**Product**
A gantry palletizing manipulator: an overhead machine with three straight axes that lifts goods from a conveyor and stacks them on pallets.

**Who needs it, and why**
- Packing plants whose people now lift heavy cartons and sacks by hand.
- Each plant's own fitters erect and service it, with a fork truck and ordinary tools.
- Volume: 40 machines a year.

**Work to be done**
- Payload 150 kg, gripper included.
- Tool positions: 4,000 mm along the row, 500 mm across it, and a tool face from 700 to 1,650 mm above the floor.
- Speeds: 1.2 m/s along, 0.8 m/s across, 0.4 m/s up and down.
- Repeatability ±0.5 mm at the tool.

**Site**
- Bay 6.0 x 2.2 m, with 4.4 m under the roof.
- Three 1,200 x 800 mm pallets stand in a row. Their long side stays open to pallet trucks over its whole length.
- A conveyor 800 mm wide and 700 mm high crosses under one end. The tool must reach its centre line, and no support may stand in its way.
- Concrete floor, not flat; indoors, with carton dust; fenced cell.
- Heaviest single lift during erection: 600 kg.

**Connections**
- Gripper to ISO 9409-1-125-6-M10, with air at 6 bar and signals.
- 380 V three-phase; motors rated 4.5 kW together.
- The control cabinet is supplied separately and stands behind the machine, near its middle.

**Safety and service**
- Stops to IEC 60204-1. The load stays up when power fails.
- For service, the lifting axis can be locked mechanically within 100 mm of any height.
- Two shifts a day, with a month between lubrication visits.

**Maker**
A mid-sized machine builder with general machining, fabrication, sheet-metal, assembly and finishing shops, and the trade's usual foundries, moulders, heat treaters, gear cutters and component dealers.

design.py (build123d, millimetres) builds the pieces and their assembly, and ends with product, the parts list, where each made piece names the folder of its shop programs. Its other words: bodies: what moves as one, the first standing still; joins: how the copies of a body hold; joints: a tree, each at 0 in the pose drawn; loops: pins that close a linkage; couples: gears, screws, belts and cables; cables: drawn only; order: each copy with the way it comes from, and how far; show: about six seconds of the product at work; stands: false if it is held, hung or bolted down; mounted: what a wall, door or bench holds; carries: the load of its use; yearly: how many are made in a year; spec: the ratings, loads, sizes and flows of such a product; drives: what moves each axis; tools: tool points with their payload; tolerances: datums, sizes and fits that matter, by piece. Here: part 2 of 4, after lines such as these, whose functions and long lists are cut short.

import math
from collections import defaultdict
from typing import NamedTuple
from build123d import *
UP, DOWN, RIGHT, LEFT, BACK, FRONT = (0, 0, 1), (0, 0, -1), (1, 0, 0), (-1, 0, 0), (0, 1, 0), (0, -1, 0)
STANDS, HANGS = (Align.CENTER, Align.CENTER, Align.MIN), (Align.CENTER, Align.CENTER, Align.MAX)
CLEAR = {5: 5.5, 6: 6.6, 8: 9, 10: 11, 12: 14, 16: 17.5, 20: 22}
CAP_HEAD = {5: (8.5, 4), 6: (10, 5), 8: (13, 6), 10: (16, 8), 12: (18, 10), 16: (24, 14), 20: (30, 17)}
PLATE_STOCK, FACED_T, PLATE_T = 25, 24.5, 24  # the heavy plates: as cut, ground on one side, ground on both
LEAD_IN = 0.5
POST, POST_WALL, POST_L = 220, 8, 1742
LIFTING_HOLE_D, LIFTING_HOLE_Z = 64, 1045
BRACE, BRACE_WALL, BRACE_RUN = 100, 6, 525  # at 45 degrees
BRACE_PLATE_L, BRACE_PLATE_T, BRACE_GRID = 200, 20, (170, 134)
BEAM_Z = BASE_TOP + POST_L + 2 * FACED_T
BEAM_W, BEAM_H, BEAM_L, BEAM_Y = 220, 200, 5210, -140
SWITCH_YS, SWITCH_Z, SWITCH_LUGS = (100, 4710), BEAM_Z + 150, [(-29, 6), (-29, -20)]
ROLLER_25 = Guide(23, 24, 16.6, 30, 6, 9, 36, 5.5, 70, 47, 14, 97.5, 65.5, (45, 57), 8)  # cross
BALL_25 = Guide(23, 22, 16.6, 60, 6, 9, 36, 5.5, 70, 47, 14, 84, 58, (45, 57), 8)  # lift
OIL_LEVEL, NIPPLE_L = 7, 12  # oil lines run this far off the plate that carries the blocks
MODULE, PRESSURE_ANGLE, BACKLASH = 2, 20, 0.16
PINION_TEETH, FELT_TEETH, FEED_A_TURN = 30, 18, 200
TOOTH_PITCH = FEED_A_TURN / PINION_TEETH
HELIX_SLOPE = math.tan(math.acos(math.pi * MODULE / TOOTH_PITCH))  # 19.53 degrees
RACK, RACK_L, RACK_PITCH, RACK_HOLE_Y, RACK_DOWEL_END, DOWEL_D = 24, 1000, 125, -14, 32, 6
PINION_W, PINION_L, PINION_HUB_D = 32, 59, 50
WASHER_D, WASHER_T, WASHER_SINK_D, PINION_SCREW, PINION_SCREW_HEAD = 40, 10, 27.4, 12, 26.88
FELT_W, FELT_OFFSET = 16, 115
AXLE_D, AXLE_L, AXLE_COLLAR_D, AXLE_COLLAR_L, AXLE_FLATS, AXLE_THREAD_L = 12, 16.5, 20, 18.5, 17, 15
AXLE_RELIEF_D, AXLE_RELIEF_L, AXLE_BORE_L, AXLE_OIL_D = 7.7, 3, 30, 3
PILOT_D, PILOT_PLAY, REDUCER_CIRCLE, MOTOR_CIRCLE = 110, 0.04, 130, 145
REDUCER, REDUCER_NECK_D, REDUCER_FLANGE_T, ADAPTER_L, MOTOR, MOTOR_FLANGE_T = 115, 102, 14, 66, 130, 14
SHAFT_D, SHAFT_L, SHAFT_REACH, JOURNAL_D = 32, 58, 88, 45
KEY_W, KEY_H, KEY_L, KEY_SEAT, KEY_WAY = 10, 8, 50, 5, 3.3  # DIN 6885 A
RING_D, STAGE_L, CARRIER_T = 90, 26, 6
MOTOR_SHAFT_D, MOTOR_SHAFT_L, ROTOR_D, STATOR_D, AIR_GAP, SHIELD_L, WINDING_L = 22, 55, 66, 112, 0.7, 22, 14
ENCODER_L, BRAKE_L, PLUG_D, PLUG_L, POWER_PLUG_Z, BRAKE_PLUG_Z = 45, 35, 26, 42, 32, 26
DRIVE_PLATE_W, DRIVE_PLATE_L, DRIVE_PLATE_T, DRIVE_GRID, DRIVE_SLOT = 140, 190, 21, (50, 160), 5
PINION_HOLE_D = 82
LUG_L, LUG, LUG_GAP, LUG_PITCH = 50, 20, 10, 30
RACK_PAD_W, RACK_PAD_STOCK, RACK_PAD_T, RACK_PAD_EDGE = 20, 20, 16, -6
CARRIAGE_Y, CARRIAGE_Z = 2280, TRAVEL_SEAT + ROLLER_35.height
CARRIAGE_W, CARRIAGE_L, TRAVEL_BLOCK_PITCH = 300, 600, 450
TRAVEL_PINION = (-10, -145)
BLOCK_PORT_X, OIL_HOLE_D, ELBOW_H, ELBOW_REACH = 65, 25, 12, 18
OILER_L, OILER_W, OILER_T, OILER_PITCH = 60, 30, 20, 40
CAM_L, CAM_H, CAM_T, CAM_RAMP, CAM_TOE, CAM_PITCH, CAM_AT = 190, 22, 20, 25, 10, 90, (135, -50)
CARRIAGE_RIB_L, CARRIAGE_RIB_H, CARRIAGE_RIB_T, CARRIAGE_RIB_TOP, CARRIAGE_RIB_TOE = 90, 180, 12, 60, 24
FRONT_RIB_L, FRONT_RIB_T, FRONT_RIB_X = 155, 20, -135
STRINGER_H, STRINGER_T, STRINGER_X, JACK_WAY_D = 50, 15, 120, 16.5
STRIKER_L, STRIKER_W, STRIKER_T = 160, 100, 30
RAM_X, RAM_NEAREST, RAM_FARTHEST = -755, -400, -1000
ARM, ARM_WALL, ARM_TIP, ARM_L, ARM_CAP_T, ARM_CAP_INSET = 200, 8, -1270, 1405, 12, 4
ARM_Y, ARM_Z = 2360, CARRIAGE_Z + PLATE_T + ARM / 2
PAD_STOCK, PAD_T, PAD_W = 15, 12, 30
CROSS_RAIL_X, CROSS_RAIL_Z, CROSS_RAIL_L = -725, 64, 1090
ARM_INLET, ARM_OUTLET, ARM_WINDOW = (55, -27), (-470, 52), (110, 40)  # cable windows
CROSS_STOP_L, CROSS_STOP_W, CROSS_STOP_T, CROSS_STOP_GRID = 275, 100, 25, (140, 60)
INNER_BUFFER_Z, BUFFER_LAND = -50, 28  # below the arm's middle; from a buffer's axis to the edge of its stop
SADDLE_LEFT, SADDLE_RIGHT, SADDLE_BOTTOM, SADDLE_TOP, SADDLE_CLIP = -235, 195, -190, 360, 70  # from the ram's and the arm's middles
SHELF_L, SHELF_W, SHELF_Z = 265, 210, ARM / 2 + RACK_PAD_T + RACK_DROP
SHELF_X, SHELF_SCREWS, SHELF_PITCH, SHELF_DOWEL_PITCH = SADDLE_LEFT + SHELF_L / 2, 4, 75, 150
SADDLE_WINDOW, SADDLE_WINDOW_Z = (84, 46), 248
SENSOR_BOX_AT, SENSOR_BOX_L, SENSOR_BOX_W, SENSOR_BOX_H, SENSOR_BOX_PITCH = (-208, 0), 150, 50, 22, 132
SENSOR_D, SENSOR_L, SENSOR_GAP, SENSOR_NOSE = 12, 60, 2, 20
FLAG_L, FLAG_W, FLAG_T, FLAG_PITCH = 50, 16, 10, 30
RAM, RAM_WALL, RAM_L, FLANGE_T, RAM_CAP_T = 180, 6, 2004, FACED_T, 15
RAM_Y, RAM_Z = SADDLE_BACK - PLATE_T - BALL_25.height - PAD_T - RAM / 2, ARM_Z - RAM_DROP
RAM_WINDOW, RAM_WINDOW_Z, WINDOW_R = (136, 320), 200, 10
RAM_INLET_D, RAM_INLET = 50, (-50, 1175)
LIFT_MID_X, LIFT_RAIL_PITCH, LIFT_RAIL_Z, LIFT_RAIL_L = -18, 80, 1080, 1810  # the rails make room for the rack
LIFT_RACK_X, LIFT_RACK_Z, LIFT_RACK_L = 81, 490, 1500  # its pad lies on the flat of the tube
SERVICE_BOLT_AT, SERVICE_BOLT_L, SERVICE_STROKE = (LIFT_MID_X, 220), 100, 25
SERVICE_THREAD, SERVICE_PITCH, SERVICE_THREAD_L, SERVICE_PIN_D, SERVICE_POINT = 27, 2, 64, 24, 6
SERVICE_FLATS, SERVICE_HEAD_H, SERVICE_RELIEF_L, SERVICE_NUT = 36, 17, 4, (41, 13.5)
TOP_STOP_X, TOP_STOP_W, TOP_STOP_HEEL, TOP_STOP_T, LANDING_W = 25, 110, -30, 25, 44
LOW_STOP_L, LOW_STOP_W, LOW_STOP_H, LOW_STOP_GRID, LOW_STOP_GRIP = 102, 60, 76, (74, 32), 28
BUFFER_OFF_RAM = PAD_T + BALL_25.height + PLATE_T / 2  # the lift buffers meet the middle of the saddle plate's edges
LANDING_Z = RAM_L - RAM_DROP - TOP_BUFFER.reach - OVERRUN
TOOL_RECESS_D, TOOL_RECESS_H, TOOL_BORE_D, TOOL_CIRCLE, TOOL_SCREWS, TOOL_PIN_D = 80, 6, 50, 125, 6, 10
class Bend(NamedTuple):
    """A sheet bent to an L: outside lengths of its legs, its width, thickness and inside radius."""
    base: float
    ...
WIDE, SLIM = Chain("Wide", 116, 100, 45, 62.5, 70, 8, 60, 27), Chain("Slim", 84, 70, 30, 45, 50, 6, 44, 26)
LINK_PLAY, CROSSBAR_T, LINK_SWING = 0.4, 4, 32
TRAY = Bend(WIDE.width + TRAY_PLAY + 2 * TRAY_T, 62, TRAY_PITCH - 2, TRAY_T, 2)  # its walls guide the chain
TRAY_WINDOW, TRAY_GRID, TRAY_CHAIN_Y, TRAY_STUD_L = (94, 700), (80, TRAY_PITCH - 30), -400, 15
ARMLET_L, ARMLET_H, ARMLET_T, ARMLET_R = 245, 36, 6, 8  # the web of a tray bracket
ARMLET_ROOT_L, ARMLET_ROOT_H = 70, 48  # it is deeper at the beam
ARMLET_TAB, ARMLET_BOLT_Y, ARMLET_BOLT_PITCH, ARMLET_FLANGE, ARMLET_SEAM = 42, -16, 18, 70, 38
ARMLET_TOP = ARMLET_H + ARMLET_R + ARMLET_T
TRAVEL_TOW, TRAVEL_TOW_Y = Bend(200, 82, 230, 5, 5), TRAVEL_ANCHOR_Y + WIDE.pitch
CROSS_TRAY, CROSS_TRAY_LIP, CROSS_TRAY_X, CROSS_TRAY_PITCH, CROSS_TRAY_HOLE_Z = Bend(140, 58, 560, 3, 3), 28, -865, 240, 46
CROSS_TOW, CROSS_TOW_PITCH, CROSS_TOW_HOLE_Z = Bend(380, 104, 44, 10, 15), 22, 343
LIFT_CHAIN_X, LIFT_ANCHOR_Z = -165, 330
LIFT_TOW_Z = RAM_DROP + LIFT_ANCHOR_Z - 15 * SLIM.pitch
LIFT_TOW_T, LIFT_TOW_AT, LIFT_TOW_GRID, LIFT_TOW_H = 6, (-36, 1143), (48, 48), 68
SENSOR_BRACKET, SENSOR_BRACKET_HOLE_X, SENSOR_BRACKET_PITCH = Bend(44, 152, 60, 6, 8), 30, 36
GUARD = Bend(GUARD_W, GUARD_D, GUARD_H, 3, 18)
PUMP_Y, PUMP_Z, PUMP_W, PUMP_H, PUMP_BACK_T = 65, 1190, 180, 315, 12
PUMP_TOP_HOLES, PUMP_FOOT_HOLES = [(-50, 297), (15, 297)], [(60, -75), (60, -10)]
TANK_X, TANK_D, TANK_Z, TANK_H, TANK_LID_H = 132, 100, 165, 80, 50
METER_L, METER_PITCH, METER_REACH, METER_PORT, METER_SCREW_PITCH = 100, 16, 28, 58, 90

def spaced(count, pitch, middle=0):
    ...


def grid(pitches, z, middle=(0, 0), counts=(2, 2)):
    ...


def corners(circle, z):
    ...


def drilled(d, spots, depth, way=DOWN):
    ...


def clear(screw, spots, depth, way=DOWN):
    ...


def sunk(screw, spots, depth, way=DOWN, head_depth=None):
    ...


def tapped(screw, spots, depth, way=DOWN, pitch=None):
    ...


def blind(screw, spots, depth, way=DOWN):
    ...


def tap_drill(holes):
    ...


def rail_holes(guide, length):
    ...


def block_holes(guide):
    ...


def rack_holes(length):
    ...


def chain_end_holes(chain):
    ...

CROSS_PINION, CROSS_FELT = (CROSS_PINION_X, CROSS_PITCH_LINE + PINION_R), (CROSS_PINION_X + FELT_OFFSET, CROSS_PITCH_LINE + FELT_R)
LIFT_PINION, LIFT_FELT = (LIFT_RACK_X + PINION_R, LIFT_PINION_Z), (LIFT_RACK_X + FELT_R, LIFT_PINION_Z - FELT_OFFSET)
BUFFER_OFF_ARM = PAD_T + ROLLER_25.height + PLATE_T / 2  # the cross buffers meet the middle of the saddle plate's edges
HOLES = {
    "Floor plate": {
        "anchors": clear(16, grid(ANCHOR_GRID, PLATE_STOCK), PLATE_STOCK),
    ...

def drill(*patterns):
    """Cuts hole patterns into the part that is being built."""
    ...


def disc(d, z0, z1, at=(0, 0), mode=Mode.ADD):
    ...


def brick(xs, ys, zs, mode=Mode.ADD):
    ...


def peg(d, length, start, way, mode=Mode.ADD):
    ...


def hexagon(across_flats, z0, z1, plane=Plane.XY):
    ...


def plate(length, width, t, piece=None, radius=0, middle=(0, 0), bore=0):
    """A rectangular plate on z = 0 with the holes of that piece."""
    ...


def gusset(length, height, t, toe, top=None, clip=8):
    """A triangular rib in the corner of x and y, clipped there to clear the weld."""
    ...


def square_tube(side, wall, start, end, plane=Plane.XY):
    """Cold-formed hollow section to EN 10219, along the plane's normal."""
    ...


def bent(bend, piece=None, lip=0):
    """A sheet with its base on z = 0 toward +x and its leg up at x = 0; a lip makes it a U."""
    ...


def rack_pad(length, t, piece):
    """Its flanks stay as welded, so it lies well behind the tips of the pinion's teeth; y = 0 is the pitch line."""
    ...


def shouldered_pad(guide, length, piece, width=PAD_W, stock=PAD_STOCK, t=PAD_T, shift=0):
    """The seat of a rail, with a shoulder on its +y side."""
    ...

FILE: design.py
def make_tray_bracket():
    """One sheet: an upright web, a tab bent against the beam and a flange bent under the trays."""
    tab = Bend(ARMLET_ROOT_L, ARMLET_TAB, ARMLET_ROOT_H, ARMLET_T, ARMLET_R)
    flange = Bend(ARMLET_FLANGE, ARMLET_TOP, TRAY.base, ARMLET_T, ARMLET_R)
    with BuildPart() as bracket:
        brick((ARMLET_ROOT_L, ARMLET_L), (0, ARMLET_T), (0, ARMLET_H))
        add(Plane((0, ARMLET_T, ARMLET_ROOT_H / 2), x_dir=RIGHT, z_dir=FRONT) * bent(tab))
        add(Plane((ARMLET_L - TRAY.base / 2, 0, ARMLET_TOP), x_dir=BACK, z_dir=DOWN) * bent(flange))
        drill(*HOLES["Tray bracket"].values())
    return bracket.part


def make_chain_tray():
    with BuildPart() as tray:
        add(bent(TRAY, "Chain tray", lip=TRAY.leg))
        with BuildSketch():
            with Locations((TRAY.base / 2, 0)):
                RectangleRounded(*TRAY_WINDOW, WINDOW_R)
        extrude(amount=TRAY.t, mode=Mode.SUBTRACT)
    return tray.part


# Carriage and arm

def make_carriage_plate():
    """Two pins set it against the master rail's blocks; oil passes through it into the top port of each block."""
    with BuildPart() as carriage:
        add(plate(CARRIAGE_W, CARRIAGE_L, PLATE_T, "Carriage plate", radius=5))
        disc(PINION_HOLE_D, 0, PLATE_T, TRAVEL_PINION, Mode.SUBTRACT)
    return carriage.part


def make_carriage_rib():
    return gusset(CARRIAGE_RIB_L, CARRIAGE_RIB_H, CARRIAGE_RIB_T, CARRIAGE_RIB_TOE, CARRIAGE_RIB_TOP)


def make_front_rib():
    """It leads the arm's weight to the front block, and carries the saddle's buffer."""
    with BuildPart() as rib:
        add(gusset(FRONT_RIB_L, CARRIAGE_RIB_H, FRONT_RIB_T, CARRIAGE_RIB_TOE, CARRIAGE_RIB_TOP))
        drill(*HOLES["Front rib"].values())
    return rib.part


def make_carriage_stringer():
    """A low rib under the cables, to the other front block; the jack screw and its key pass its notch."""
    with BuildPart() as stringer:
        add(gusset(FRONT_RIB_L, STRINGER_H, STRINGER_T, CARRIAGE_RIB_TOE, FRONT_RIB_L - CARRIAGE_RIB_TOE))
        with BuildSketch():
            with Locations((ARM_Y - ARM / 2 - CARRIAGE_Y - TRAVEL_PINION[1], 0)):
                SlotCenterToCenter(LUG, JACK_WAY_D, rotation=90)
        extrude(amount=STRINGER_T, mode=Mode.SUBTRACT)
    return stringer.part


def make_striker():
    """It hangs from the arm behind the beam, where it passes the home sensors and meets the buffers."""
    return plate(STRIKER_L, STRIKER_W, STRIKER_T)


def make_oiler_bracket():
    """It comes off the carriage's front edge with the felt pinion."""
    return plate(OILER_L, OILER_W, OILER_T, "Oiler bracket")


def make_arm_tube():
    with BuildPart() as arm:
        add(square_tube(ARM, ARM_WALL, ARM_TIP, ARM_TIP + ARM_L, Plane.YZ))
        for window, side in ((ARM_INLET, 1), (ARM_OUTLET, -1)):
            with BuildSketch(Plane.XZ):
                with Locations(window):
                    RectangleRounded(*ARM_WINDOW, WINDOW_R)
            extrude(amount=side * ARM / 2, mode=Mode.SUBTRACT)
        drill(*HOLES["Arm tube"].values())
    return arm.part


def make_arm_cap():
    side = ARM - 2 * ARM_CAP_INSET
    return plate(side, side, ARM_CAP_T, "Arm cap", radius=2 * ARM_WALL - ARM_CAP_INSET)


def make_cross_rail_pad():
    return shouldered_pad(ROLLER_25, CROSS_RAIL_L, "Cross rail pad")


def make_cross_rack_pad():
    return rack_pad(RACK_L, RACK_PAD_T, "Cross rack pad")


def make_cross_stop():
    overhang = ARM / 2 + BUFFER_OFF_ARM + BUFFER_LAND
    return plate(CROSS_STOP_L, CROSS_STOP_W, CROSS_STOP_T, "Cross stop", radius=8, middle=(overhang - CROSS_STOP_L / 2, 0))


def make_switch_cam():
    with BuildPart() as cam:
        with BuildSketch():
            Polygon((0, 0), (CAM_L / 2, 0), (CAM_L / 2, CAM_TOE), (CAM_L / 2 - CAM_RAMP, CAM_H), (0, CAM_H), align=None)
            mirror(about=Plane.YZ)
        extrude(amount=CAM_T)
        drill(*HOLES["Switch cam"].values())
    return cam.part


def make_travel_tow_bracket():
    return bent(TRAVEL_TOW, "Travel tow bracket")


def make_cross_tray():
    return bent(CROSS_TRAY, "Cross tray", lip=CROSS_TRAY_LIP)


# Saddle

def make_saddle_plate():
    """Its back, on z = 0, carries the cross blocks and its front the lift blocks, each set against two pins. Nothing is welded to it."""
    with BuildPart() as saddle:
        with BuildSketch() as outline:
            Polygon((SADDLE_LEFT, SADDLE_BOTTOM), (SADDLE_RIGHT - SADDLE_CLIP, SADDLE_BOTTOM), (SADDLE_RIGHT, SADDLE_BOTTOM + SADDLE_CLIP),
                    (SADDLE_RIGHT, SADDLE_TOP), (SADDLE_LEFT, SADDLE_TOP), align=None)
            with Locations((TOP_STOP_X, SADDLE_TOP)):
                Rectangle(LANDING_W, 2 * (SADDLE_TOP - LANDING_Z), mode=Mode.SUBTRACT)
            fillet(outline.vertices(), 3)
            with Locations(LIFT_PINION):
                Circle(PINION_HOLE_D / 2, mode=Mode.SUBTRACT)
            with Locations((LIFT_CHAIN_X, SADDLE_WINDOW_Z)):
                RectangleRounded(*SADDLE_WINDOW, WINDOW_R, mode=Mode.SUBTRACT)
        extrude(amount=PLATE_T)
        drill(*HOLES["Saddle plate"].values())
    return saddle.part


def make_saddle_shelf():
    """Its edge on y = 0 is screwed and dowelled to the saddle plate."""
    with BuildPart() as shelf:
        add(plate(SHELF_L, SHELF_W, PLATE_T, "Saddle shelf", middle=(SHELF_X, SHELF_W / 2)))
        disc(PINION_HOLE_D, 0, PLATE_T, CROSS_PINION, Mode.SUBTRACT)
    return shelf.part


SERVICE_PROFILE = [  # radius and z, from the point to the head
    (SERVICE_PIN_D / 2 - SERVICE_POINT / 2, -SERVICE_BOLT_L), (SERVICE_PIN_D / 2, SERVICE_POINT - SERVICE_BOLT_L),
    (SERVICE_PIN_D / 2, -SERVICE_THREAD_L), (SERVICE_THREAD / 2, (SERVICE_THREAD - SERVICE_PIN_D) / 2 - SERVICE_THREAD_L),
    (SERVICE_THREAD / 2, -SERVICE_RELIEF_L), (SERVICE_PIN_D / 2, -SERVICE_RELIEF_L), (SERVICE_PIN_D / 2, 0)]


def make_service_bolt():
    """Its plain pin locks the ram. It is home only when its head bears on the lock nut: on the ram's wall it stops 15 short."""
    with BuildPart() as bolt:
        with BuildSketch(Plane.XZ):
            Polygon((0, -SERVICE_BOLT_L), *SERVICE_PROFILE, (0, 0), align=None)
        revolve()
        add(hexagon(SERVICE_FLATS, 0, SERVICE_HEAD_H))
    return bolt.part


def make_cross_tow_bracket():
    return bent(CROSS_TOW, "Cross tow bracket")


def make_sensor_bracket():
    return bent(SENSOR_BRACKET, "Sensor bracket")


def make_sensor_flag():
    return plate(FLAG_L, FLAG_W, FLAG_T, "Sensor flag")


def make_pinion_guard():
    return bent(GUARD, "Pinion guard")


# Pieces that all three drives share

def make_drive_plate():
    """Its H7 bore takes the reducer's 110 pilot; the slots run toward the rack, at +x."""
    with BuildPart() as mount:
        with BuildSketch():
            RectangleRounded(DRIVE_PLATE_W, DRIVE_PLATE_L, 8)
            Circle(PILOT_D / 2, mode=Mode.SUBTRACT)
            with GridLocations(*DRIVE_GRID, 2, 2):
                SlotCenterToCenter(DRIVE_SLOT, CLEAR[10], mode=Mode.SUBTRACT)
        extrude(amount=DRIVE_PLATE_T)
        chamfer(mount.edges().filter_by(GeomType.CIRCLE).group_by(SortBy.RADIUS)[-1].sort_by(Axis.Z)[-1], LEAD_IN)
        drill(*HOLES["Drive plate"].values())
    return mount.part


def make_jack_lug():
    return plate(LUG, LUG_L, LUG, "Jack lug")


def make_pinion_washer():
    """Its countersink takes an ISO 10642 M12 head."""
    with BuildPart() as washer:
        disc(WASHER_D, 0, WASHER_T)
        chamfer(washer.edges().filter_by(GeomType.CIRCLE), LEAD_IN)
        with Locations((0, 0, WASHER_T)):
            CounterSinkHole(CLEAR[PINION_SCREW] / 2, WASHER_SINK_D / 2, counter_sink_angle=90)
    return washer.part


AXLE_TIP = AXLE_COLLAR_L + AXLE_L
AXLE_PROFILE = [  # radius and z, from the thread's end to the journal's
    (4, -AXLE_THREAD_L), (5, 1 - AXLE_THREAD_L), (5, -AXLE_RELIEF_L), (AXLE_RELIEF_D / 2, -AXLE_RELIEF_L), (AXLE_RELIEF_D / 2, 0),
    (AXLE_COLLAR_D / 2, 0), (AXLE_COLLAR_D / 2, AXLE_COLLAR_L), (AXLE_D / 2 - 0.05, AXLE_COLLAR_L),
    (AXLE_D / 2 - 0.05, AXLE_TIP - LEAD_IN), (AXLE_D / 2 - 0.05 - LEAD_IN, AXLE_TIP)]
HOLES["Oiler axle"] = {
    "end": tapped(5, [(0, 0, AXLE_TIP)], 10),
    "inlet": tapped(5, [(AXLE_FLATS / 2, 0, OIL_LEVEL)], 6, LEFT),
    "outlet": drilled(AXLE_OIL_D, [(AXLE_D / 2, 0, AXLE_COLLAR_L + 3.5)], AXLE_D, LEFT)}


def make_oiler_axle():
    """Oil comes in through a flat of the collar and leaves the hollow journal under the felt."""
    holes = HOLES["Oiler axle"]
    with BuildPart() as axle:
        with BuildSketch(Plane.XZ):
            Polygon((0, -AXLE_THREAD_L), *AXLE_PROFILE, (0, AXLE_TIP), align=None)
        revolve()
        Box(AXLE_FLATS, 2 * AXLE_COLLAR_D, 4 * AXLE_TIP, mode=Mode.INTERSECT)
        drill(*holes.values(), drilled(tap_drill(holes["end"]), holes["end"].spots, AXLE_BORE_L),
              drilled(tap_drill(holes["inlet"]), holes["inlet"].spots, AXLE_FLATS / 2, LEFT))
    return axle.part


# Ram; z = 0 is the tool face

def make_ram_tube():
    """The window at its foot gives a hand the way to the air fitting and the back of the tool socket."""
    with BuildPart() as ram:
        add(square_tube(RAM, RAM_WALL, FLANGE_T, RAM_L - RAM_CAP_T))
        with BuildSketch(Plane.XZ):
            with Locations((0, RAM_WINDOW_Z)):
                RectangleRounded(*RAM_WINDOW, WINDOW_R)
        extrude(amount=RAM / 2, mode=Mode.SUBTRACT)
        peg(RAM_INLET_D, RAM / 2, (0, *RAM_INLET), LEFT, Mode.SUBTRACT)
        drill(*HOLES["Ram tube"].values())
    return ram.part


def make_ram_cap():
    return plate(RAM, RAM, RAM_CAP_T, "Ram cap", radius=2 * RAM_WALL)


def make_tool_flange():
    """ISO 9409-1-125-6-M10: recess 80 H7, six M10 on a 125 circle, and a pin hole 10 H7."""
    with BuildPart() as flange:
        add(plate(RAM, RAM, FLANGE_T, "Tool flange", radius=2 * RAM_WALL, bore=TOOL_BORE_D))
        disc(TOOL_RECESS_D, 0, TOOL_RECESS_H, mode=Mode.SUBTRACT)
        Cone(TOOL_RECESS_D / 2 + LEAD_IN, TOOL_RECESS_D / 2, LEAD_IN, align=STANDS, mode=Mode.SUBTRACT)
    return flange.part


def make_lift_rail_pad():
    return shouldered_pad(BALL_25, LIFT_RAIL_L, "Lift rail pad")


def make_lift_rack_pad():
    return rack_pad(LIFT_RACK_L, PAD_T, "Lift rack pad")


def make_top_stop():
    """The buffer in its nose lands on the saddle plate, and ends the ram's way down."""
    buffer_y = RAM / 2 + BUFFER_OFF_RAM
    half = [(TOP_STOP_W / 2, TOP_STOP_HEEL), (TOP_STOP_W / 2, RAM / 2), (BUFFER_LAND, buffer_y), (BUFFER_LAND, buffer_y + BUFFER_LAND)]
    with BuildPart() as stop:
        with BuildSketch() as outline:
            with Locations((TOP_STOP_X, 0)):
                Polygon(*half, *[(-x, y) for x, y in half[::-1]], align=None)
            fillet(outline.vertices(), 5)
        extrude(amount=TOP_STOP_T)
        drill(*HOLES["Top stop"].values())
    return stop.part


def make_low_stop():
    return plate(LOW_STOP_L, LOW_STOP_W, LOW_STOP_H, "Low stop")


def make_stop_pad():
    return plate(LOW_STOP_L, LOW_STOP_W, PAD_T, "Stop pad")


def make_lift_tow_plate():
    chain_x, chain_z = LIFT_CHAIN_X - LIFT_TOW_AT[0], LIFT_TOW_Z - LIFT_TOW_AT[1]
    left, inner, top, half = chain_x - SLIM.width / 2, chain_x + SLIM.width / 2, chain_z + SLIM.end_l / 2, LIFT_TOW_H / 2
    with BuildPart() as tow:
        with BuildSketch() as outline:
            Polygon((left, -half), (half + 4, -half), (half + 4, half + 4), (inner + half, top), (left, top), align=None)
            fillet(outline.vertices(), 3)
        extrude(amount=LIFT_TOW_T)
        drill(*HOLES["Lift tow plate"].values())
    return tow.part


# Bought: guides, racks and pinions

def rail_bar(guide, length, play=0.0):
    w, waist, h = guide.rail_w / 2 + play, guide.waist / 2 + play, guide.rail_h
    with BuildPart() as bar:
        with BuildSketch(Plane.YZ):
            Polygon((0, 0), (w, 0), (w, h * 0.45), (waist, h * 0.58), (waist, h * 0.68), (w, h * 0.8), (w, h * 0.95 + play), (w - h * 0.05, h + play), (0, h + play), align=None)
            mirror(about=Plane.YZ)
        extrude(amount=length / 2, both=True)
    return bar.part


def make_rail(guide, length):
    """The caps that close its counterbores are left out"""
    with BuildPart() as rail:
        add(rail_bar(guide, length))
        drill(rail_holes(guide, length))
    return rail.part


def make_block(guide, top_port=False):
    """A flanged block with end caps; at +x it takes oil through a nipple, or through a top port with its O-ring."""
    with BuildPart() as block:
        with Locations((0, 0, guide.height)):
            Box(guide.steel, guide.body, guide.height - guide.gap, align=HANGS)
            Box(guide.steel, guide.width, guide.flange, align=HANGS)
        with Locations((0, 0, guide.gap)):
            Box(guide.length, guide.body - 2, guide.height - guide.gap - 2, align=STANDS)
        if top_port:
            disc(10, guide.height - 2, guide.height, (BLOCK_PORT_X, 0))
            disc(3, guide.rail_h, guide.height, (BLOCK_PORT_X, 0), Mode.SUBTRACT)
        else:
            peg(8, NIPPLE_L, (guide.length / 2, 0, guide.height - OIL_LEVEL), RIGHT)
        add(rail_bar(guide, guide.length, 0.1), mode=Mode.SUBTRACT)
        drill(block_holes(guide))
    return block.part


def make_rack(length):
    """Along +x, teeth toward +y, the pitch line on y = 0; at z = 0 a gap lies on x = 0."""
    flank, half = math.tan(math.radians(PRESSURE_ANGLE)) * math.hypot(1, HELIX_SLOPE), TOOTH_PITCH / 4
    root, back = -1.25 * MODULE, MODULE - RACK
    gap = [(-half - flank * MODULE, MODULE), (-half - flank * root, root), (half + flank * root, root), (half + flank * MODULE, MODULE)]
    teeth = [(k * TOOTH_PITCH + x, y) for k in range(-2, round(length / TOOTH_PITCH) + 1) for x, y in gap]
    with BuildPart() as rack:
        with BuildSketch():
            Polygon((teeth[0][0], back), (teeth[-1][0], back), *teeth[::-1], align=None)
        extrude(amount=RACK * math.hypot(1, HELIX_SLOPE), dir=Vector(HELIX_SLOPE, 0, 1).normalized())
        brick((0, length), (-2 * RACK, RACK), (-RACK, 2 * RACK), Mode.INTERSECT)
        drill(*rack_holes(length).values())
    return rack.part


def helical_teeth(count, width):
    """Involute teeth about z; at z = 0 one of them points along +x."""
    r = count * TOOTH_PITCH / math.tau
    angle = math.atan(math.tan(math.radians(PRESSURE_ANGLE)) * math.hypot(1, HELIX_SLOPE))
    base, root, tip = r * math.cos(angle), r - 1.25 * MODULE, r + MODULE

    def point(tooth, side, radius):
        roll = math.acos(min(base / radius, 1))
        half = (TOOTH_PITCH / 2 - BACKLASH) / (2 * r) + math.tan(angle) - angle - math.tan(roll) + roll
        turn = tooth * math.tau / count + side * half
        return radius * math.cos(turn), radius * math.sin(turn)

    with BuildSketch() as section:
        with BuildLine():
            for k in range(count):
                for side in (-1, 1):
                    Line(point(k, side, root), point(k, side, base))
                    Spline(*[point(k, side, base + (tip - base) * f) for f in (0, 0.2, 0.45, 0.7, 1)])
                Line(point(k, -1, tip), point(k, 1, tip))
                Line(point(k, 1, root), point(k + 1, -1, root))
        make_face()
    return Solid.extrude_linear_with_rotation(section.face(), (0, 0, 0), (0, 0, width), math.degrees(width * HELIX_SLOPE / r))


def make_pinion():
    with BuildPart() as pinion:
        add(helical_teeth(PINION_TEETH, PINION_W))
        disc(PINION_HUB_D, PINION_W, PINION_L)
        disc(SHAFT_D, 0, PINION_L, mode=Mode.SUBTRACT)
        brick((0, SHAFT_D / 2 + KEY_WAY), (-KEY_W / 2, KEY_W / 2), (0, PINION_L), Mode.SUBTRACT)
    return pinion.part


def make_felt_pinion():
    with BuildPart() as felt:
        add(helical_teeth(FELT_TEETH, FELT_W))
        disc(AXLE_D, 0, FELT_W, mode=Mode.SUBTRACT)
    return felt.part


def make_key():
    with BuildPart() as key:
        with BuildSketch():
            SlotOverall(KEY_L, KEY_W)
        extrude(amount=KEY_H)
    return key.part


# Bought: planetary reducers. z = 0 is the mounting face; gears are drawn at their pitch circles

KEY_SEAT_PLANE = Plane((SHAFT_D / 2 - KEY_SEAT, 0, SHAFT_L / 2 - SHAFT_REACH), x_dir=UP, z_dir=RIGHT)
REDUCER_HOLES = clear(8, corners(REDUCER_CIRCLE, REDUCER_FLANGE_T), REDUCER_FLANGE_T)
ADAPTER_HOLES = tapped(8, corners(MOTOR_CIRCLE, ADAPTER_L), 16)
SHAFT_END_HOLE = blind(PINION_SCREW, [(0, 0, -SHAFT_REACH)], 28, UP)  # DIN 332-2
MOTOR_HOLES = clear(8, corners(MOTOR_CIRCLE, MOTOR_FLANGE_T), MOTOR_FLANGE_T)
OUTPUT_BEARING, MOTOR_BEARING = (JOURNAL_D, 75, 20), (25, 52, 15)  # 32009, a pair back to back, and 6205: bore, outside, width
PILOT_L, SEAL_T = 20, 4
HUB_R, CLAMP_X, CLAMP_Z = 22, 16, 40
CLAMP_HOLES = {"head": sunk(6, [(CLAMP_X, HUB_R, CLAMP_Z)], HUB_R, FRONT, head_depth=16), "thread": tapped(6, [(CLAMP_X, 0, CLAMP_Z)], 18, FRONT)}


def bearing_zs(drive):
    return SEAL_T - PILOT_L, SEAL_T - PILOT_L + OUTPUT_BEARING[2] + drive.spread


def gears_z(drive):
    return bearing_zs(drive)[1] + OUTPUT_BEARING[2] + 1


def reducer_length(drive):
    return gears_z(drive) + len(drive.stages) * STAGE_L


def sun_diameter(ratio):
    return RING_D / (ratio - 1)


def planets(ratio, z):
    """A carrier disc with three planets between sun and ring."""
    sun = sun_diameter(ratio)
    disc(RING_D - 6, z, z + CARRIER_T)
    with Locations((0, 0, z + CARRIER_T)):
        with PolarLocations((RING_D + sun) / 4, 3):
            Cylinder((RING_D - sun) / 4 - 0.1, STAGE_L - CARRIER_T - 1, align=STANDS)


def make_reducer_housing(drive):
    """The ring gear is cut in the housing, and a lip seal closes the pilot."""
    with BuildPart() as housing:
        with BuildSketch():
            RectangleRounded(REDUCER, REDUCER, 12)
        extrude(amount=REDUCER_FLANGE_T)
        disc(PILOT_D - PILOT_PLAY, -PILOT_L, 0)
        chamfer(housing.edges().group_by(Axis.Z)[0], 1)
        disc(REDUCER_NECK_D, REDUCER_FLANGE_T, reducer_length(drive))
        disc(REDUCER + 3, reducer_length(drive) - 10, reducer_length(drive))
        disc(JOURNAL_D + 0.1, -PILOT_L, SEAL_T - PILOT_L, mode=Mode.SUBTRACT)
        disc(OUTPUT_BEARING[1] - 7, SEAL_T - PILOT_L, gears_z(drive), mode=Mode.SUBTRACT)
        for z in bearing_zs(drive):
            disc(OUTPUT_BEARING[1], z, z + OUTPUT_BEARING[2], mode=Mode.SUBTRACT)
        disc(RING_D, gears_z(drive) - 1, reducer_length(drive), mode=Mode.SUBTRACT)
        drill(REDUCER_HOLES)
    return housing.part


def make_bearing(bore, outside, width):
    with BuildPart() as bearing:
        with BuildSketch(Plane.XZ):
            with Locations(((bore + outside) / 4, width / 2)):
                Rectangle((outside - bore) / 2, width)
                with GridLocations(0, width, 1, 2):
                    Rectangle((outside - bore) / 4, 2, mode=Mode.SUBTRACT)
        revolve()
    return bearing.part


def make_reducer_shaft(drive):
    """Output shaft and planet carrier in one piece."""
    with BuildPart() as shaft:
        disc(SHAFT_D - 0.02, -SHAFT_REACH, SHAFT_L - SHAFT_REACH)
        chamfer(shaft.edges().group_by(Axis.Z)[0], 1)
        disc(JOURNAL_D - 0.06, SHAFT_L - SHAFT_REACH, gears_z(drive))
        disc(JOURNAL_D + 6, gears_z(drive) - 0.9, gears_z(drive))
        planets(drive.stages[0], gears_z(drive))
        add(KEY_SEAT_PLANE * make_key(), mode=Mode.SUBTRACT)
        drill(SHAFT_END_HOLE)
    return shaft.part


def make_reducer_carrier(drive):
    """The first stage's carrier, with the sun of the second."""
    with BuildPart() as carrier:
        disc(sun_diameter(drive.stages[0]), gears_z(drive) + CARRIER_T + 0.1, gears_z(drive) + STAGE_L)
        planets(drive.stages[1], gears_z(drive) + STAGE_L)
    return carrier.part


def make_reducer_sun(drive):
    """The input sun with the slit hub that clamps the motor's shaft; z = 0 is the housing's top."""
    with BuildPart() as sun:
        disc(sun_diameter(drive.stages[-1]), CARRIER_T + 0.1 - STAGE_L, 6)
        disc(2 * HUB_R, 6, ADAPTER_L - 14)
        disc(MOTOR_SHAFT_D, ADAPTER_L - MOTOR_SHAFT_L - 1, ADAPTER_L, mode=Mode.SUBTRACT)
        brick((0, HUB_R), (-0.75, 0.75), (ADAPTER_L - MOTOR_SHAFT_L, ADAPTER_L), Mode.SUBTRACT)
        drill(*CLAMP_HOLES.values())
    return sun.part


def make_reducer_adapter():
    """A key reaches the clamp hub through the hole in its side."""
    with BuildPart() as adapter:
        with BuildSketch() as outline:
            Rectangle(MOTOR, MOTOR)
            chamfer(outline.vertices(), 14)
        extrude(amount=ADAPTER_L)
        chamfer(adapter.edges().group_by(Axis.Z)[0], 5)
        disc(36, 0, 4, mode=Mode.SUBTRACT)
        disc(RING_D, 4, ADAPTER_L, mode=Mode.SUBTRACT)
        disc(PILOT_D, ADAPTER_L - 7, ADAPTER_L, mode=Mode.SUBTRACT)
        peg(12, MOTOR, (CLAMP_X, 0, CLAMP_Z), BACK, Mode.SUBTRACT)
        drill(ADAPTER_HOLES)
    return adapter.part

# Bought: servo motors. z = 0 is the flange's face; the plugs point along +x

def motor_section(z0, z1):
    """The 130 frame, fluted at its corners so that a key reaches the flange screws."""
    with BuildSketch(Plane.XY.offset(z0)) as frame:
        Rectangle(MOTOR, MOTOR)
        with GridLocations(MOTOR, MOTOR, 2, 2):
            RectangleRounded(48, 48, 10, mode=Mode.SUBTRACT)
    extrude(frame.sketch, amount=z1 - z0)


def motor_plug(z):
    """A keyed M23 socket with its cable plug."""
    brick((MOTOR / 2, MOTOR / 2 + 4), (-16, 16), (z - 16, z + 16))
    peg(PLUG_D - 6, PLUG_L, (MOTOR / 2, 0, z), RIGHT)
    peg(PLUG_D, PLUG_L / 2, (MOTOR / 2 + 10, 0, z), RIGHT)


def make_motor_case(drive):
    with BuildPart() as case:
        with BuildSketch() as flange:
            Rectangle(MOTOR, MOTOR)
            chamfer(flange.vertices(), 14)
        extrude(amount=MOTOR_FLANGE_T)
        motor_section(MOTOR_FLANGE_T, drive.case_l)
        disc(PILOT_D - PILOT_PLAY, -5, 0)
        motor_plug(POWER_PLUG_Z)
        disc(MOTOR_BEARING[0] + 0.1, -5, drive.case_l, mode=Mode.SUBTRACT)
        disc(MOTOR_BEARING[1], SHIELD_L - MOTOR_BEARING[2], drive.case_l - SHIELD_L + MOTOR_BEARING[2], mode=Mode.SUBTRACT)
        disc(STATOR_D, SHIELD_L, drive.case_l - SHIELD_L, mode=Mode.SUBTRACT)
        drill(MOTOR_HOLES)
    return case.part


def make_motor_stator(drive):
    """The laminated stack with the heads of its windings."""
    with BuildPart() as stator:
        disc(STATOR_D, SHIELD_L + WINDING_L, drive.case_l - SHIELD_L - WINDING_L)
        disc(STATOR_D - 14, SHIELD_L + 3, drive.case_l - SHIELD_L - 3)
        disc(ROTOR_D + 2 * AIR_GAP, 0, drive.case_l, mode=Mode.SUBTRACT)
    return stator.part


def encoder_z(drive):
    return drive.case_l + BRAKE_L


def make_motor_rotor(drive):
    """Shaft, magnets, brake disc and code disc."""
    with BuildPart() as rotor:
        disc(MOTOR_SHAFT_D, -MOTOR_SHAFT_L, -5)
        chamfer(rotor.edges().group_by(Axis.Z)[0], 1)
        disc(MOTOR_BEARING[0] - 0.06, -5, encoder_z(drive) + 12)
        disc(MOTOR_BEARING[0] + 6, SHIELD_L + 0.1, drive.case_l - SHIELD_L - 0.1)
        disc(ROTOR_D, SHIELD_L + WINDING_L, drive.case_l - SHIELD_L - WINDING_L)
        disc(RING_D, drive.case_l + 0.3, drive.case_l + 8)
        disc(48, encoder_z(drive) + 12, encoder_z(drive) + 14)
    return rotor.part


def make_motor_brake(own_plug=False):
    """The magnet body and armature, which springs press on the disc."""
    with BuildPart() as brake:
        motor_section(0, BRAKE_L)
        if own_plug:
            peg(PLUG_D / 2, PLUG_L, (MOTOR / 2, 0, BRAKE_PLUG_Z), RIGHT)
        disc(RING_D + 6, 0, 8.3, mode=Mode.SUBTRACT)
        disc(40, 0, BRAKE_L, mode=Mode.SUBTRACT)
    return brake.part


def make_motor_encoder():
    """The end cap with the encoder's board over the code disc, and a gland for the battery lead."""
    with BuildPart() as encoder:
        motor_section(0, ENCODER_L)
        disc(STATOR_D - 8, 0, ENCODER_L - 4, mode=Mode.SUBTRACT)
        disc(STATOR_D - 8, 16, 17.6)
        disc(20, 0, 18, mode=Mode.SUBTRACT)
        motor_plug(ENCODER_L / 2)
        disc(PLUG_D, ENCODER_L, ENCODER_L + 18, (20, -40))
    return encoder.part


def make_encoder_battery():
    """An ER14505 cell in its sleeve."""
    with BuildPart() as battery:
        Cylinder(8, 54, align=HANGS)
        fillet(battery.edges().filter_by(GeomType.CIRCLE), 2)
    return battery.part


def make_battery_plug():
    """Its keyed socket takes the new cell before the old one comes off."""
    with BuildPart() as plug:
        Box(16, 12, 54, align=HANGS)
        brick((-6, 6), (-4, 4), (-54, -40), Mode.SUBTRACT)
        brick((-2, 2), (-9, -6), (-52, -24))
    return plug.part


# Bought: drag chains

def chain_cheeks(chain, pins, reach, outer):
    """Clears the room round each pin and adds the two cheeks there: outer ones with bores, inner ones with pins."""
    lap, bore = (chain.width + chain.inner) / 4, chain.height / 3
    for x in pins:
        peg(chain.height + LINK_PLAY, chain.width, (x, -chain.width / 2, 0), BACK, Mode.SUBTRACT)
    with BuildSketch(Plane.XZ.offset(lap + LINK_PLAY / 2 if outer else chain.inner / 2)) as cheek:
        with Locations((sum(reach) / 2, 0)):
            SlotCenterToCenter(reach[1] - reach[0], chain.height)
        if outer:
            with Locations([(x, 0) for x in pins]):
                Circle(bore / 2, mode=Mode.SUBTRACT)
    extrude(cheek.sketch, amount=lap - chain.inner / 2 - (LINK_PLAY / 2 if outer else 0))
    if not outer:
        for x in pins:
            peg(bore - LINK_PLAY / 2, chain.width / 2 - lap - LINK_PLAY, (x, -lap, 0), FRONT)
    mirror(about=Plane.XZ)


def make_chain_link(chain, outer):
    """From the pin at its origin along +x; its stop lugs are left out"""
    with BuildPart() as link:
        with Locations((chain.pitch / 2, 0, 0)):
            Box(chain.crossbar, chain.width, chain.height)
            Box(chain.pitch, chain.inner, chain.height - 2 * CROSSBAR_T, mode=Mode.SUBTRACT)
        chain_cheeks(chain, (0, chain.pitch), (0, chain.pitch), outer)
    return link.part


def make_chain_end(chain):
    """An end bracket behind the pin at its origin, with threaded inserts and a comb to which the cables are tied."""
    back, floor = -chain.end_l, chain.floor - chain.pin_z
    with BuildPart() as end:
        brick((back, 0), (-chain.width / 2, chain.width / 2), (-chain.pin_z, chain.height / 2))
        brick((back, 0), (-chain.inner / 2, chain.inner / 2), (floor, chain.height), Mode.SUBTRACT)
        brick((-chain.height / 4, 0), (-chain.width, chain.width), (-chain.height, chain.height), Mode.SUBTRACT)
        chamfer(end.edges().filter_by(Axis.Y).group_by(Axis.Z)[-1].group_by(Axis.X)[0], chain.height / 2)
        with Locations((back, 0, floor)):
            with GridLocations(0, 10, 1, int(chain.inner // 10) - 1):
                Box(24, 4, chain.floor, align=HANGS, mode=Mode.SUBTRACT)
        chain_cheeks(chain, (0,), (-chain.height / 2, 0), outer=True)
        drill(chain_end_holes(chain))
    return end.part


# Bought: oil pump, with x = 0 on the post and z = 0 on its shelf, and metering blocks

PUMP_HOLES = {"top": clear(8, [(PUMP_BACK_T, y, z) for y, z in PUMP_TOP_HOLES], PUMP_BACK_T, LEFT),
              "foot": tapped(8, [(x, y, 0) for x, y in PUMP_FOOT_HOLES], 16, UP)}
PUMP_BASE_H, PUMP_FITTING_L, GAUGE_AT = 45, 25, (TANK_X + 84, 10, TANK_Z + 45)
TIE_ROD_D, TIE_ROD_AT, LID_RIBS = 7, (TANK_X - 32, -46), 12
PUMP_PORTS = [tapped(10, [(TANK_X + 50, -49, TANK_Z - 20)], 11, pitch=1),
              tapped(10, [(TANK_X + 32, y, z) for y, z in ((-48, 68), (-15, 108), (8, 80))], 11, LEFT, pitch=1)]


def make_pump_frame():
    """Back plate, foot, timer box and motor."""
    with BuildPart() as frame:
        with BuildSketch(Plane.YZ):
            RectangleRounded(PUMP_W, PUMP_H, 14, align=(Align.CENTER, Align.MIN))
        extrude(amount=PUMP_BACK_T)
        brick((0, 125), (-PUMP_W / 2, 20), (0, PUMP_BASE_H))
        with BuildSketch(Plane.YZ.offset(PUMP_BACK_T)):
            with Locations((-15, 190)):
                RectangleRounded(130, 150, 10)
        extrude(amount=45)
        disc(64, PUMP_BASE_H, 112, (46, -20))
        drill(*PUMP_HOLES.values())
    return frame.part


def make_pump_head():
    with BuildPart() as head:
        with BuildSketch(Plane.XY.offset(PUMP_BASE_H)):
            with Locations((TANK_X - 10, -20)):
                RectangleRounded(84, 100, 10)
        extrude(amount=TANK_Z - PUMP_BASE_H - 35)
        with BuildSketch(Plane.XY.offset(TANK_Z - 35)):
            with Locations((TANK_X + 6, 0)):
                RectangleRounded(TANK_D + 16, TANK_D + 24, 12)
        extrude(amount=15)
        disc(TANK_D - 14, TANK_Z - 20, TANK_Z, (TANK_X, 0))
        disc(TIE_ROD_D, TANK_Z - 20, TANK_Z + TANK_H + 12, TIE_ROD_AT)
        drill(*PUMP_PORTS)
    return head.part


def make_pump_tank():
    with BuildPart() as tank:
        disc(TANK_D, TANK_Z, TANK_Z + TANK_H, (TANK_X, 0))
        disc(TANK_D - 6, TANK_Z + 3, TANK_Z + TANK_H, (TANK_X, 0), Mode.SUBTRACT)
    return tank.part


def make_pump_lid():
    rim = TANK_Z + TANK_H
    with BuildPart() as lid:
        disc(TANK_D + 2, rim, rim + TANK_LID_H, (TANK_X, 0))
        fillet(lid.edges().group_by(Axis.Z)[-1], 4)
        disc(TANK_D + 8, rim + 12, rim + 20, (TANK_X, 0))
        disc(2 * TIE_ROD_D, rim + 12, rim + 20, TIE_ROD_AT)
        with Locations((TANK_X, 0, rim + 20)):
            with PolarLocations(TANK_D / 2 + 1, LID_RIBS):
                Box(4, 4, TANK_LID_H - 26, align=STANDS)
        disc(TANK_D - 6, rim, rim + TANK_LID_H - 4, (TANK_X, 0), Mode.SUBTRACT)
    return lid.part


def make_pump_fitting():
    """The brass union of the outlet."""
    with BuildPart() as fitting:
        add(hexagon(17, 0, 8))
        disc(10, -8, 0)
        disc(12, 8, 14)
        add(hexagon(14, 14, PUMP_FITTING_L))
        disc(4, -8, PUMP_FITTING_L, mode=Mode.SUBTRACT)
    return fitting.part


def make_closed_fitting(thread, flats, cap_d, height):
    """A plug or a valve under its cap, screwed into an oil port; the inside of the valves is left out"""
    with BuildPart() as fitting:
        disc(cap_d, 0, height)
        fillet(fitting.edges().group_by(Axis.Z)[-1], 1.5)
        add(hexagon(flats, 0, 5))
        disc(thread, -7, 0)
    return fitting.part


def make_pump_gauge():
    x, y, z = GAUGE_AT
    with BuildPart() as gauge:
        peg(50, 24, (x, y + 12, z), FRONT)
        peg(44, 2, (x, y - 12, z), BACK, Mode.SUBTRACT)
        disc(11, TANK_Z - 22, z - 20, (x, y))
        brick((TANK_X + TANK_D / 2 + 14, x + 7), (y - 7, y + 7), (TANK_Z - 34, TANK_Z - 21))
    return gauge.part


def make_pump_switch():
    """The pressure switch with its plug, and the terminal box before it on the pump's foot."""
    with BuildPart() as switch:
        brick((22, 58), (-88, -58), (PUMP_BASE_H, PUMP_BASE_H + 40))
        fillet(switch.edges().filter_by(Axis.Z), 4)
        disc(22, PUMP_BASE_H + 40, PUMP_BASE_H + 66, (44, -73))
        brick((30, 60), (-PUMP_W / 2 - 8, -PUMP_W / 2), (PUMP_BASE_H - 9, PUMP_BASE_H + 29))
        brick((30, 54), (-PUMP_W / 2, -88), (PUMP_BASE_H, PUMP_BASE_H + 29))
    return switch.part


METER_HOLES = clear(5, [(x, -METER_PITCH, 4) for x in spaced(2, METER_SCREW_PITCH)], 4)
METER_PORTS = [tapped(8, [(side * METER_PORT, 0, OIL_LEVEL)], 9, (-side, 0, 0), pitch=1) for side in (-1, 1)]


def make_metering_block():
    """Five metering pistons across a feed gallery: outlets at +y, feed in and on at its ends."""
    with BuildPart() as block:
        brick((-METER_L / 2, METER_L / 2), (-METER_PITCH - 6, 7), (0, 4))
        Box(METER_L, 14, 2 * OIL_LEVEL, align=STANDS)
        for x in spaced(5, METER_PITCH):
            peg(13, 40, (x, -22, OIL_LEVEL), BACK)
            add(hexagon(10, -METER_REACH, METER_REACH, Plane((x, 0, OIL_LEVEL), x_dir=RIGHT, z_dir=BACK)))
        add(hexagon(11, -METER_PORT, METER_PORT, Plane((0, 0, OIL_LEVEL), x_dir=BACK, z_dir=RIGHT)))
        drill(METER_HOLES, *METER_PORTS)
    return block.part


def make_push_in_fitting(thread, thread_l, flats, height, tube):
    with BuildPart() as fitting:
        disc(thread, -thread_l, 0)
        add(hexagon(flats, 0, height / 4))
        disc(flats - 1, 0, height - 2)
        disc(flats - 3, 0, height)
        disc(tube, 2, height, mode=Mode.SUBTRACT)
        disc(tube * 0.65, -thread_l, 2, mode=Mode.SUBTRACT)
    return fitting.part


def make_oil_elbow():
    """A swivel elbow on an M5 stud; the tube enters at +x."""
    with BuildPart() as elbow:
        disc(5, -4, 0)
        add(hexagon(8, 0, 4))
        disc(7.5, 0, ELBOW_H + 5)
        peg(7, ELBOW_REACH, (0, 0, ELBOW_H), RIGHT)
        peg(BRANCH_D, ELBOW_REACH, (0, 0, ELBOW_H), RIGHT, Mode.SUBTRACT)
        disc(2.5, -4, ELBOW_H, mode=Mode.SUBTRACT)
    return elbow.part


# Bought: switches, sensors, plugs and buffers

SWITCH_W, SWITCH_H, SWITCH_D, SWITCH_LUG_T = 42, 72, 35, 4
SWITCH_HOLES = clear(5, [(*at, SWITCH_LUG_T) for at in SWITCH_LUGS], SWITCH_LUG_T)
CAM_REACH = CARRIAGE_Z - CAM_H - SWITCH_Z  # from a switch's middle up to the cam's crest
SENSOR_BOX_HOLES = sunk(5, [(0, y, SENSOR_BOX_H) for y in spaced(2, SENSOR_BOX_PITCH)], SENSOR_BOX_H, head_depth=SENSOR_BOX_H - 4)
SENSOR_PORTS = grid((24, 34), SENSOR_BOX_H + 34, counts=(2, 3))
TRUNK_GLAND = (-14, SENSOR_BOX_L / 2 + 14, SENSOR_BOX_H / 2)
CABINET_PLUG_L, CABINET_PLUG_W, CABINET_PLUG_H = 200, 90, 56


def switch_body():
    with BuildSketch() as outline:
        RectangleRounded(SWITCH_W, SWITCH_H, 6)
    extrude(outline.sketch, amount=SWITCH_D)
    with BuildSketch() as lugs:
        with Locations([(x + 5, y) for x, y in SWITCH_LUGS]):
            SlotCenterToCenter(10, 12)
    extrude(lugs.sketch, amount=SWITCH_LUG_T)
    drill(SWITCH_HOLES)


def make_limit_switch():
    """The cam trips it 5 past the carriage's range, and has pressed its roller plunger in by 3 when the buffer is met."""
    track = CAM_AT[0] - BEAM_W / 2
    with BuildPart() as switch:
        switch_body()
        with BuildSketch(Plane.XY.offset(SWITCH_D)):  # the terminal cover
            with Locations((0, -SWITCH_H / 6)):
                RectangleRounded(SWITCH_W - 8, SWITCH_H / 2, 6)
        extrude(amount=2)
        peg(18, 16, (0, SWITCH_H / 2, track), BACK)
        peg(10, CAM_REACH - 5, (0, 0, track), BACK)
        disc(16, track - 4, track + 4, (0, CAM_REACH - 5))
    return switch.part


def make_home_switch():
    """Its round face senses the striker across 4."""
    with BuildPart() as switch:
        switch_body()
        disc(SWITCH_W - 8, SWITCH_D, SWITCH_D + 1)
    return switch.part


def make_sensor():
    """M12 x 1; its face lies on z = 0."""
    with BuildPart() as sensor:
        disc(SENSOR_D, 0, SENSOR_L - 12)
        disc(SENSOR_D - 2, SENSOR_L - 12, SENSOR_L)
    return sensor.part


def make_sensor_box():
    """Six keyed M12 ports with their plugs, and the gland of the trunk cable."""
    with BuildPart() as box:
        with BuildSketch():
            RectangleRounded(SENSOR_BOX_W, SENSOR_BOX_L, 6)
        extrude(amount=SENSOR_BOX_H)
        for x, y, z in SENSOR_PORTS:
            disc(15, SENSOR_BOX_H, SENSOR_BOX_H + 14, (x, y))
            disc(11, SENSOR_BOX_H, z, (x, y))
        peg(14, 14, TRUNK_GLAND, FRONT)
        drill(SENSOR_BOX_HOLES)
    return box.part


def make_tool_socket():
    """An M12 A-coded panel socket with an M16 x 1.5 thread."""
    with BuildPart() as socket:
        disc(16, -12, 0)
        add(hexagon(19, 0, 4))
        disc(12, -5, 4, mode=Mode.SUBTRACT)
        disc(8.4, -5, 3)
    return socket.part


TERMINAL_W, TERMINAL_T, TERMINAL_L, TERMINAL_D, TERMINAL_BARREL = 11, 2, 20.5, 6.8, 9


def make_earth_terminal():
    """A tube lug for 10 mm2; the wire leaves along +x."""
    with BuildPart() as lug:
        disc(TERMINAL_W, 0, TERMINAL_T)
        brick((0, TERMINAL_L - TERMINAL_BARREL + 1), (-TERMINAL_W / 2, TERMINAL_W / 2), (0, TERMINAL_T))
        mouth = (TERMINAL_L, 0, TERMINAL_D / 2 + 0.1)
        peg(TERMINAL_D, TERMINAL_BARREL, mouth, LEFT)
        peg(TERMINAL_D - 2, TERMINAL_BARREL - 2, mouth, LEFT, Mode.SUBTRACT)
        disc(6.4, 0, TERMINAL_T, mode=Mode.SUBTRACT)
    return lug.part


def make_cabinet_plug():
    """A heavy-duty modular hood with its locking lever; the cables enter at +x, their glands left out"""
    with BuildPart() as plug:
        Box(CABINET_PLUG_L, CABINET_PLUG_W, CABINET_PLUG_H, align=STANDS)
        fillet(plug.edges().filter_by(Axis.X), 12)
        brick((-CABINET_PLUG_L / 2, 20 - CABINET_PLUG_L / 2), (-34, 34), (10, CABINET_PLUG_H - 10), Mode.SUBTRACT)
        peg(10, CABINET_PLUG_W + 16, (35 - CABINET_PLUG_L / 2, -CABINET_PLUG_W / 2 - 8, CABINET_PLUG_H / 2), BACK)
    return plug.part


def make_buffer(buffer):
    """Its front lies on z = 0; piston, orifices and return spring are left out"""
    with BuildPart() as body:
        disc(buffer.thread, -buffer.body, 0)
        chamfer(body.edges().filter_by(GeomType.CIRCLE), 1)
        disc(buffer.button_d / 2 + 0.1, -buffer.stroke - 20, 0, mode=Mode.SUBTRACT)
        add(hexagon(10, -buffer.body, 8 - buffer.body), mode=Mode.SUBTRACT)
    return body.part


def make_buffer_plunger(buffer):
    with BuildPart() as plunger:
        disc(buffer.button_d, buffer.stroke, buffer.reach)
        fillet(plunger.edges().group_by(Axis.Z)[-1], 2)
        disc(buffer.button_d / 2, -18, buffer.stroke)
    return plunger.part


TIE_LOOP, TIE_W, TIE_T, TIE_TAIL = (50, 26), 5, 1.3, 30


def make_cable_tie():
    with BuildPart() as tie:
        with BuildSketch():
            RectangleRounded(*TIE_LOOP, 4)
            with Locations((TIE_LOOP[0] / 2 + 2, 0)):
                Rectangle(6, 8)
                Rectangle(TIE_TAIL, TIE_T, align=(Align.MIN, Align.CENTER))
            RectangleRounded(TIE_LOOP[0] - 2 * TIE_T, TIE_LOOP[1] - 2 * TIE_T, 4 - TIE_T, mode=Mode.SUBTRACT)
        extrude(amount=TIE_W)
    return tie.part


def make_hole_plug():
    with BuildPart() as plug:
        disc(LIFTING_HOLE_D + 8, 0, 3)
        fillet(plug.edges().group_by(Axis.Z)[-1], 2)
        disc(LIFTING_HOLE_D - 0.2, -POST_WALL - 1, 0)
        with Locations((0, 0, -POST_WALL - 0.1)):
            Cone(LIFTING_HOLE_D / 2 - 0.6, LIFTING_HOLE_D / 2 + 0.5, 4, align=HANGS)
        disc(LIFTING_HOLE_D - 3, -2 * POST_WALL, 0, mode=Mode.SUBTRACT)
    return plug.part


def make_grommet(length, height, radius, wall, slit=0):
    """A rubber lining for an opening, with a lip on each side of the wall; a membrane closes it but for its slit."""
    def outline(grow, z):
        with BuildSketch(Plane.XY.offset(z)) as sketch:
            Circle(radius + grow) if length == 2 * radius else RectangleRounded(length + 2 * grow, height + 2 * grow, radius + grow)
        return sketch.sketch

    with BuildPart() as grommet:
        extrude(outline(4, 0), amount=2)
        extrude(outline(0, 0), amount=-wall)
        extrude(outline(0.8, -wall), amount=-2)
        extrude(outline(-2.5, 0 if slit else 2), amount=-wall - 4, mode=Mode.SUBTRACT)
        if slit:
            with BuildSketch():
                with Locations((length / 5, 0)):
                    SlotOverall(length / 2, slit)
            extrude(amount=2, mode=Mode.SUBTRACT)
    return grommet.part


TRIM_DEPTH, TRIM_T = 10, 2


def make_edge_trim():
    """A gripping U section on the edge of a tray's window, which lies along x with the sheet toward +y."""
    half = TRAY_WINDOW[0] / 2 - WINDOW_R
    with BuildPart() as trim:
        brick((-half, half), (-TRIM_T, TRIM_DEPTH), (-TRIM_T, TRAY.t + TRIM_T))
        fillet(trim.edges().filter_by(Axis.X).group_by(Axis.Y)[0], TRIM_T)
        brick((-half, half), (0, TRIM_DEPTH), (0.1, TRAY.t - 0.1), Mode.SUBTRACT)
    return trim.part


VALVE_FLOW = Vector(-6, 2, 7).normalized()


def make_oil_valve():
    """An in-line shut-off valve with its handle."""
    with BuildPart() as valve:
        peg(15, 34, VALVE_FLOW * -17, VALVE_FLOW)
        Box(24, 18, 20)
        peg(10, 46, (-22, 0, 0), RIGHT)
        peg(6, 60, VALVE_FLOW * -30, VALVE_FLOW, Mode.SUBTRACT)
    return valve.part


# Bought: fasteners

def screw_shank(d, length):
    disc(d, 0.6 - length, 0)
    with Locations((0, 0, -length)):
        Cone(d / 2 - 0.6, d / 2, 0.6, align=STANDS)


def make_cap_screw(d, length):
    head, key = CAP_HEAD[d]
    with BuildPart() as screw:
        disc(head, 0, d)
        chamfer(screw.edges().group_by(Axis.Z)[-1], d / 12)
        screw_shank(d, length)
        add(hexagon(key, 0.45 * d, d), mode=Mode.SUBTRACT)
    return screw.part


def make_clinch_stud():
    """Its head lies flush in the sheet, on z = 0."""
    with BuildPart() as pin:
        disc(5, 0, TRAY_STUD_L)
        chamfer(pin.edges().group_by(Axis.Z)[-1], 0.6)
    return pin.part


def make_button_screw():
    """ISO 7380 M5 x 8."""
    with BuildPart() as screw:
        disc(9.5, 0, 2.75)
        fillet(screw.edges().group_by(Axis.Z)[-1], 2.3)
        screw_shank(5, 8)
        add(hexagon(3, 1, 2.75), mode=Mode.SUBTRACT)
    return screw.part


def make_countersunk_screw():
    """ISO 10642 M12 x 30."""
    with BuildPart() as screw:
        Cone(PINION_SCREW / 2, PINION_SCREW_HEAD / 2, (PINION_SCREW_HEAD - PINION_SCREW) / 2, align=HANGS)
        screw_shank(PINION_SCREW, 30)
        add(hexagon(8, -4.5, 0), mode=Mode.SUBTRACT)
    return screw.part


def make_nut(d, flats, height):
    with BuildPart() as nut:
        disc(flats * 1.16, 0, height)
        chamfer(nut.edges().filter_by(GeomType.CIRCLE), flats * 0.07)
        add(hexagon(flats, 0, height), mode=Mode.INTERSECT)
        disc(d, 0, height, mode=Mode.SUBTRACT)
    return nut.part


def make_lock_nut():
    """ISO 7040 M5, with its nylon ring."""
    with BuildPart() as nut:
        add(make_nut(5, 8, 4.7))
        with Locations((0, 0, 4.7)):
            Cone(3.75, 3.2, 1.5, align=STANDS)
        disc(5, 0, 6.2, mode=Mode.SUBTRACT)
    return nut.part


def make_washer(bore, outside, t):
    with BuildPart() as washer:
        disc(outside, 0, t)
        disc(bore, 0, t, mode=Mode.SUBTRACT)
    return washer.part


def make_pin(d, length):
    with BuildPart() as pin:
        disc(d, 0, length)
        chamfer(pin.edges().filter_by(GeomType.CIRCLE), d / 10)
    return pin.part


# The assembly: where each copy stands, what moves with it, how it is joined, and when it goes on

PLACES, BODIES, JOINS, JOINTS, COUPLES, LOOPS = defaultdict(list), defaultdict(list), [], [], [], []


def on(origin, z=UP, x=RIGHT):
    return Plane(origin, x_dir=x, z_dir=z).location


def point(frame, *local):
    return (frame * Pos(*local)).position


def heading(frame, way=UP):
    return tuple(round(v, 4) + 0 for v in point(frame, *way) - frame.position)


def seats(frame, holes, lift=0):
    """Where the heads of screws bear in these holes."""
    way = Vector(holes.way)
    return [frame * Plane(Vector(spot) + way * (holes.head[1] - lift), z_dir=-way).location for spot in holes.spots]


def place(piece, body, at):
    PLACES[piece].append(at)
    BODIES[body].append(f"{piece}-{len(PLACES[piece])}")
    return BODIES[body][-1]


def cap_screw(size, length, locked=False):
    """Screws of drives and stops, and those too short to keep their preload, get thread lock."""
    return f"Cap screw M{size}x{length}" + (", thread lock" if locked or length <= 20 else "")


class Stage:
    """What is built in one place, step by step."""

    def __init__(self, body):
        self.body, self.steps = body, []

    def put(self, names, way, travel):
        self.steps.append({"put": names, "from": way, "travel": travel} if self.steps else {"put": names})

    def fit(self, piece, *places, way=None, travel=60, weld=(), press=(), snap=(), body=None):
        """Puts copies on, each from its own +z unless a way is given."""
        names, ways = [place(piece, body or self.body, at) for at in places], defaultdict(list)
        for name, at in zip(names, places):
            ways[way or heading(at)].append(name)
            JOINS.extend([name, other, kind] for kind, others in (("weld", weld), ("press", press), ("snap", snap)) for other in others)
        for direction, batch in ways.items():
            self.put(batch, direction, travel)
        return names

    def lead_in(self, piece, at, *path, body=None):
        """Puts on a copy whose way in has corners, given from its place outward."""
        self.steps.append({"put": [place(piece, body or self.body, at)], "path": path})

    def screw(self, size, length, holes, *frames, lift=0, room=2, locked=False):
        return self.fit(cap_screw(size, length, locked), *[seat for frame in frames for seat in seats(frame, holes, lift)], travel=length + holes.head[1] + room)

    def take(self, name, stage, way=None, travel=60, path=None):
        self.steps.append({"group": name, "steps": stage.steps})
        if path:
            self.steps.append({"put": ["@" + name], "path": path})
        else:
            self.put(["@" + name], way, travel)


SITE = Stage("frame")
BRACE_FOOT = Vector(0, POST / 2 + 2 * BRACE_PLATE_T, BEAM_Z - 2 * BRACE_PLATE_T - BRACE_RUN)
POST_PAD, BEAM_PAD = on((0, POST / 2, BRACE_FOOT.Z), BACK), on((0, BRACE_FOOT.Y + BRACE_RUN, BEAM_Z), DOWN)
CARRIAGE, ARM_AT, RAM_AT = Pos(0, CARRIAGE_Y, CARRIAGE_Z), Pos(0, ARM_Y, ARM_Z), Pos(RAM_X, RAM_Y, RAM_Z)
